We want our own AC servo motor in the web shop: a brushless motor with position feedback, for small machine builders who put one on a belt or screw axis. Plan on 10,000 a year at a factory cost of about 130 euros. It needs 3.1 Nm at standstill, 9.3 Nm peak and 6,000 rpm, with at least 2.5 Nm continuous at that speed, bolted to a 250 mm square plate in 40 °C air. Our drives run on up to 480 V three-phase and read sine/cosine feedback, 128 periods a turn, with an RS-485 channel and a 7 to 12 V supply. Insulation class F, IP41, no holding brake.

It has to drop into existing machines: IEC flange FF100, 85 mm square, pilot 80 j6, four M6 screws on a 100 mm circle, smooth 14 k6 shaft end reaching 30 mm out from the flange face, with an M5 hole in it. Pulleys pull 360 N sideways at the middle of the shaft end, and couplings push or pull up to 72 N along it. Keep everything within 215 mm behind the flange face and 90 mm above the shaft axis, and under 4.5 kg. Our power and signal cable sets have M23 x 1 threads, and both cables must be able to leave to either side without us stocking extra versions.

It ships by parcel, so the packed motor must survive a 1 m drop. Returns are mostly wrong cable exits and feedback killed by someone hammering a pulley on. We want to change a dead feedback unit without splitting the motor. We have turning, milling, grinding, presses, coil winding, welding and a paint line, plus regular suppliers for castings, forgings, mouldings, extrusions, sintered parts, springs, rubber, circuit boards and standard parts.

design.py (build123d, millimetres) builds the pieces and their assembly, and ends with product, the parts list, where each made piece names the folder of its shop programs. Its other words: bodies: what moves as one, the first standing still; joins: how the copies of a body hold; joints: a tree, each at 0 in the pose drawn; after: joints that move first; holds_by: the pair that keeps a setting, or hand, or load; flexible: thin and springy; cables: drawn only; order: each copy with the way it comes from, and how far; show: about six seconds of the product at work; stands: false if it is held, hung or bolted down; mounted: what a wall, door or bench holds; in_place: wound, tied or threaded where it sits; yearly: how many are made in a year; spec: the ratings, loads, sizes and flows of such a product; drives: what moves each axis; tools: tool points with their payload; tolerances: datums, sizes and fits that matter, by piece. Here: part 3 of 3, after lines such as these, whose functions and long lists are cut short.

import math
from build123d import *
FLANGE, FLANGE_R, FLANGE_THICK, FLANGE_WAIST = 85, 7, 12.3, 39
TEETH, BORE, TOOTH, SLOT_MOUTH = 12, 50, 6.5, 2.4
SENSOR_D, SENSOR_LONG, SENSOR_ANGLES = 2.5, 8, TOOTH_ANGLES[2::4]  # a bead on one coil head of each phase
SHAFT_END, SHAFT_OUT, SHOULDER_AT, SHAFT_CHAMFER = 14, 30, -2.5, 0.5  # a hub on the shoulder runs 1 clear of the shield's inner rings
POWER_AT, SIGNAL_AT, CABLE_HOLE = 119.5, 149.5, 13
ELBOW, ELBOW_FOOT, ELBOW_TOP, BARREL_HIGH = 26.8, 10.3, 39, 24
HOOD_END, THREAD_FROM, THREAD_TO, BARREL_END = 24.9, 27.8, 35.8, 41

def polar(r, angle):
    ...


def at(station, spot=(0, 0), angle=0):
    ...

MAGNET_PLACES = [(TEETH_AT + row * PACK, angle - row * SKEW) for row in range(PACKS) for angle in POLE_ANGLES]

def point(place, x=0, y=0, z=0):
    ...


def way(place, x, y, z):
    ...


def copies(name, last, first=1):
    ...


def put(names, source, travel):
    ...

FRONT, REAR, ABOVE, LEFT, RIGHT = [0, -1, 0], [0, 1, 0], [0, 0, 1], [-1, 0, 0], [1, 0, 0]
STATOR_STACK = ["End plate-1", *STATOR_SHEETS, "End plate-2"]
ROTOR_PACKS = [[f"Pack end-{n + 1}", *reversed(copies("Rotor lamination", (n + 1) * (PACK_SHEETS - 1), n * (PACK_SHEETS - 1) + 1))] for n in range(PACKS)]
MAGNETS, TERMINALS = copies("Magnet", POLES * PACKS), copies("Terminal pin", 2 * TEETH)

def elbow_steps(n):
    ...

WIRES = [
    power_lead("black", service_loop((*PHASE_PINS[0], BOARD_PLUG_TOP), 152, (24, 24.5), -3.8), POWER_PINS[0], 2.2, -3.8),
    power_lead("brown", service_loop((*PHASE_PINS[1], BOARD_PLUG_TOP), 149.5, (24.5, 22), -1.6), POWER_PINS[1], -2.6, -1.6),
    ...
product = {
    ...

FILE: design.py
    # Rails, both from the drive in its cabinet, which also holds the fuses and the stop circuit; the motor has no brake and no fan.
    #   Power: three phases up to 480 V (680 V link), 4 A, 13.1 A peak with warm magnets. 2 mm pins of the front elbow, three 0.75 mm2 leads, keyed plug, the board, four coils a phase, star point on the board.
    #   Earth: the fourth 2 mm pin, a 0.75 mm2 lead, a ring lug on its own screw in the rear shield; a second screw outside. The tie screws clamp both shields' bare faces on the end plates,
    #   which are welded to every sheet; the lands and the screws bond the housing.
    #   Encoder: 7 to 12 V, 60 mA. Rear elbow, eight 0.14 mm2 leads (supply, ground, sine, cosine, their references, RS-485 pair), keyed plug.
    #   Thermistors: the drive's temperature input. Rear elbow, two double-insulated 0.14 mm2 leads on the side away from the phases, keyed plug, three beads in series, 7 mm from bare live metal.
    "cables": WIRES,
    "order": [
        {"group": "stator", "steps": [
            {"put": STATOR_STACK[:1]}, *[put(sheet, REAR, 5) for sheet in STATOR_STACK[1:]],
            put("Coil former-1", FRONT, 10), put(copies("Slot liner", TEETH), REAR, 65), put("Coil former-2", REAR, 10), put(TERMINALS, REAR, 10),
            {"put": copies("Coil", TEETH), "in_place": "wound"},
            put(copies("Slot wedge", TEETH), FRONT, 80), put(copies("Thermistor", len(SENSOR_ANGLES)), REAR, 10),
            {"group": "board", "steps": [{"put": ["Interconnection board-1"]}, put("Power socket-1", REAR, 6), put("Thermistor socket-1", REAR, 6)]},
            put("@board", REAR, 10)]},
        *[{"group": f"pack {n}", "steps": [{"put": pack[:1]}, *[put(sheet, side, 2) for sheet in pack[1:]]]} for n, (pack, side) in enumerate(zip(ROTOR_PACKS, (FRONT, REAR)), 1)],
        {"group": "rotor", "steps": [
            {"put": ["Shaft-1"]}, put("Balance ring-1", REAR, 120), put("@pack 1", REAR, 115), put("@pack 2", REAR, 85), put("Balance ring-2", REAR, 55),
            *[put(name, way(at(0), *polar(1, angle), 0), 10) for name, (_, angle) in zip(MAGNETS, MAGNET_PLACES)],
            {"put": ["Magnet band-1"], "in_place": "wound"},
            put(["Rear bearing inner ring-1", "Rear bearing outer ring-1"], REAR, 35)]},
        {"group": "rear shield", "steps": [{"put": ["Rear shield-1"]}, put("Wave washer-2", FRONT, 35), put("Wave washer-1", FRONT, 35), put("Dowel-2", FRONT, 12), put("Stack seal-2", FRONT, 5)]},

        {"group": "encoder", "steps": [{"put": ["Encoder body-1", "Encoder hub-1", "Encoder board-1"]},
                                       put(copies("Encoder spacer", 2), FRONT, 6), put("Encoder flexure-1", FRONT, 12), put(copies("Encoder screw", 2), FRONT, 15)]},
        # Both looms are crimped and threaded through their swivels on the bench; their free ends then click into the plugs' shells
        {"group": "housing", "steps": [{"put": ["Rear housing-1"]}, *elbow_steps(1), *elbow_steps(2)]},
        {"group": "drive end", "steps": [
            {"put": ["Front shield-1"]}, put(["Front bearing inner ring-1", "Front bearing outer ring-1"], REAR, 25), put("Bore circlip-1", REAR, 12), put("Dowel-1", REAR, 12), put("Stack seal-1", REAR, 5),
            put("@rotor", REAR, 62), put("Shaft circlip-1", FRONT, 40), put("Bearing cover-1", FRONT, 40)]},
        # The stator stands in a jig. Against the magnets' pull, the jig's slide holds the shaft between its two centre holes and takes it through the bore
        {"put": ["@stator"]}, put("@drive end", FRONT, 130), put("@rear shield", REAR, 60), put(copies("Tie screw", 4), FRONT, 105),
        put("Encoder shim-1", REAR, 10), put("@encoder", REAR, 25), put("Hub washer-1", REAR, 15), put("Hub screw-1", REAR, 25), put(copies("Flexure washer", 2), REAR, 35), put(copies("Flexure screw", 2), REAR, 40),
        # The housing stands off on its service loops while the lug and two plugs go on; the encoder is plugged, set and changed through the cover's opening
        put("Housing gasket-1", REAR, 55), put("Earth lug-1", REAR, 35), put("Earth washer-2", REAR, 35), put("Lug screw-1", REAR, 40), put(["Power plug-1", "Thermistor plug-1"], REAR, 45),
        put("@housing", REAR, 55), put(copies("Sealing washer", 4), REAR, 12), put(copies("Housing screw", 4), REAR, 75),
        put("Encoder plug-1", REAR, 30), put("Cover seal-1", REAR, 8), put("Rear cover-1", REAR, 10), put(copies("Cover screw", 4), REAR, 12),
        put("Earth washer-1", LEFT, 8), put("Earth screw-1", LEFT, 12),
        put(["No-hammering label-1", "Hot-surface label-1"], ABOVE, 10), put("Rating plate-1", RIGHT, 10),
    ],
    "show": [{"move": {"power swivel": -150, "signal swivel": 80}, "seconds": 1.2}, {"move": {"power swivel": 0, "signal swivel": 0}, "seconds": 1.2},
             {"move": {"shaft": 90}, "seconds": 0.6}, {"move": {"shaft": -180}, "seconds": 0.8}, {"move": {"shaft": 1440}, "seconds": 2.5, "steady": True}],
    "stands": False,  # bolted to its machine by the flange
    "mounted": ["Front shield-1"],
    "spec": {"size": [None, SHAFT_OUT + SIGNAL_AT + BARREL_END, FLANGE + ELBOW_TOP], "grams": 3300, "volts": 480, "ip": 41, "mates": [["Front shield-1", "PCD 100"], ["Shaft-1", "M5"]],
             "loads": [{"joint": "shaft", "newton_metres": 9.3}, {"on": "Shaft-1", "newtons": 360, "way": [0, 0, -1], "at": point(at(-SHAFT_OUT / 2))},
                       {"on": "Shaft-1", "newtons": 72, "way": REAR, "at": point(at(-SHAFT_OUT))}]},
}
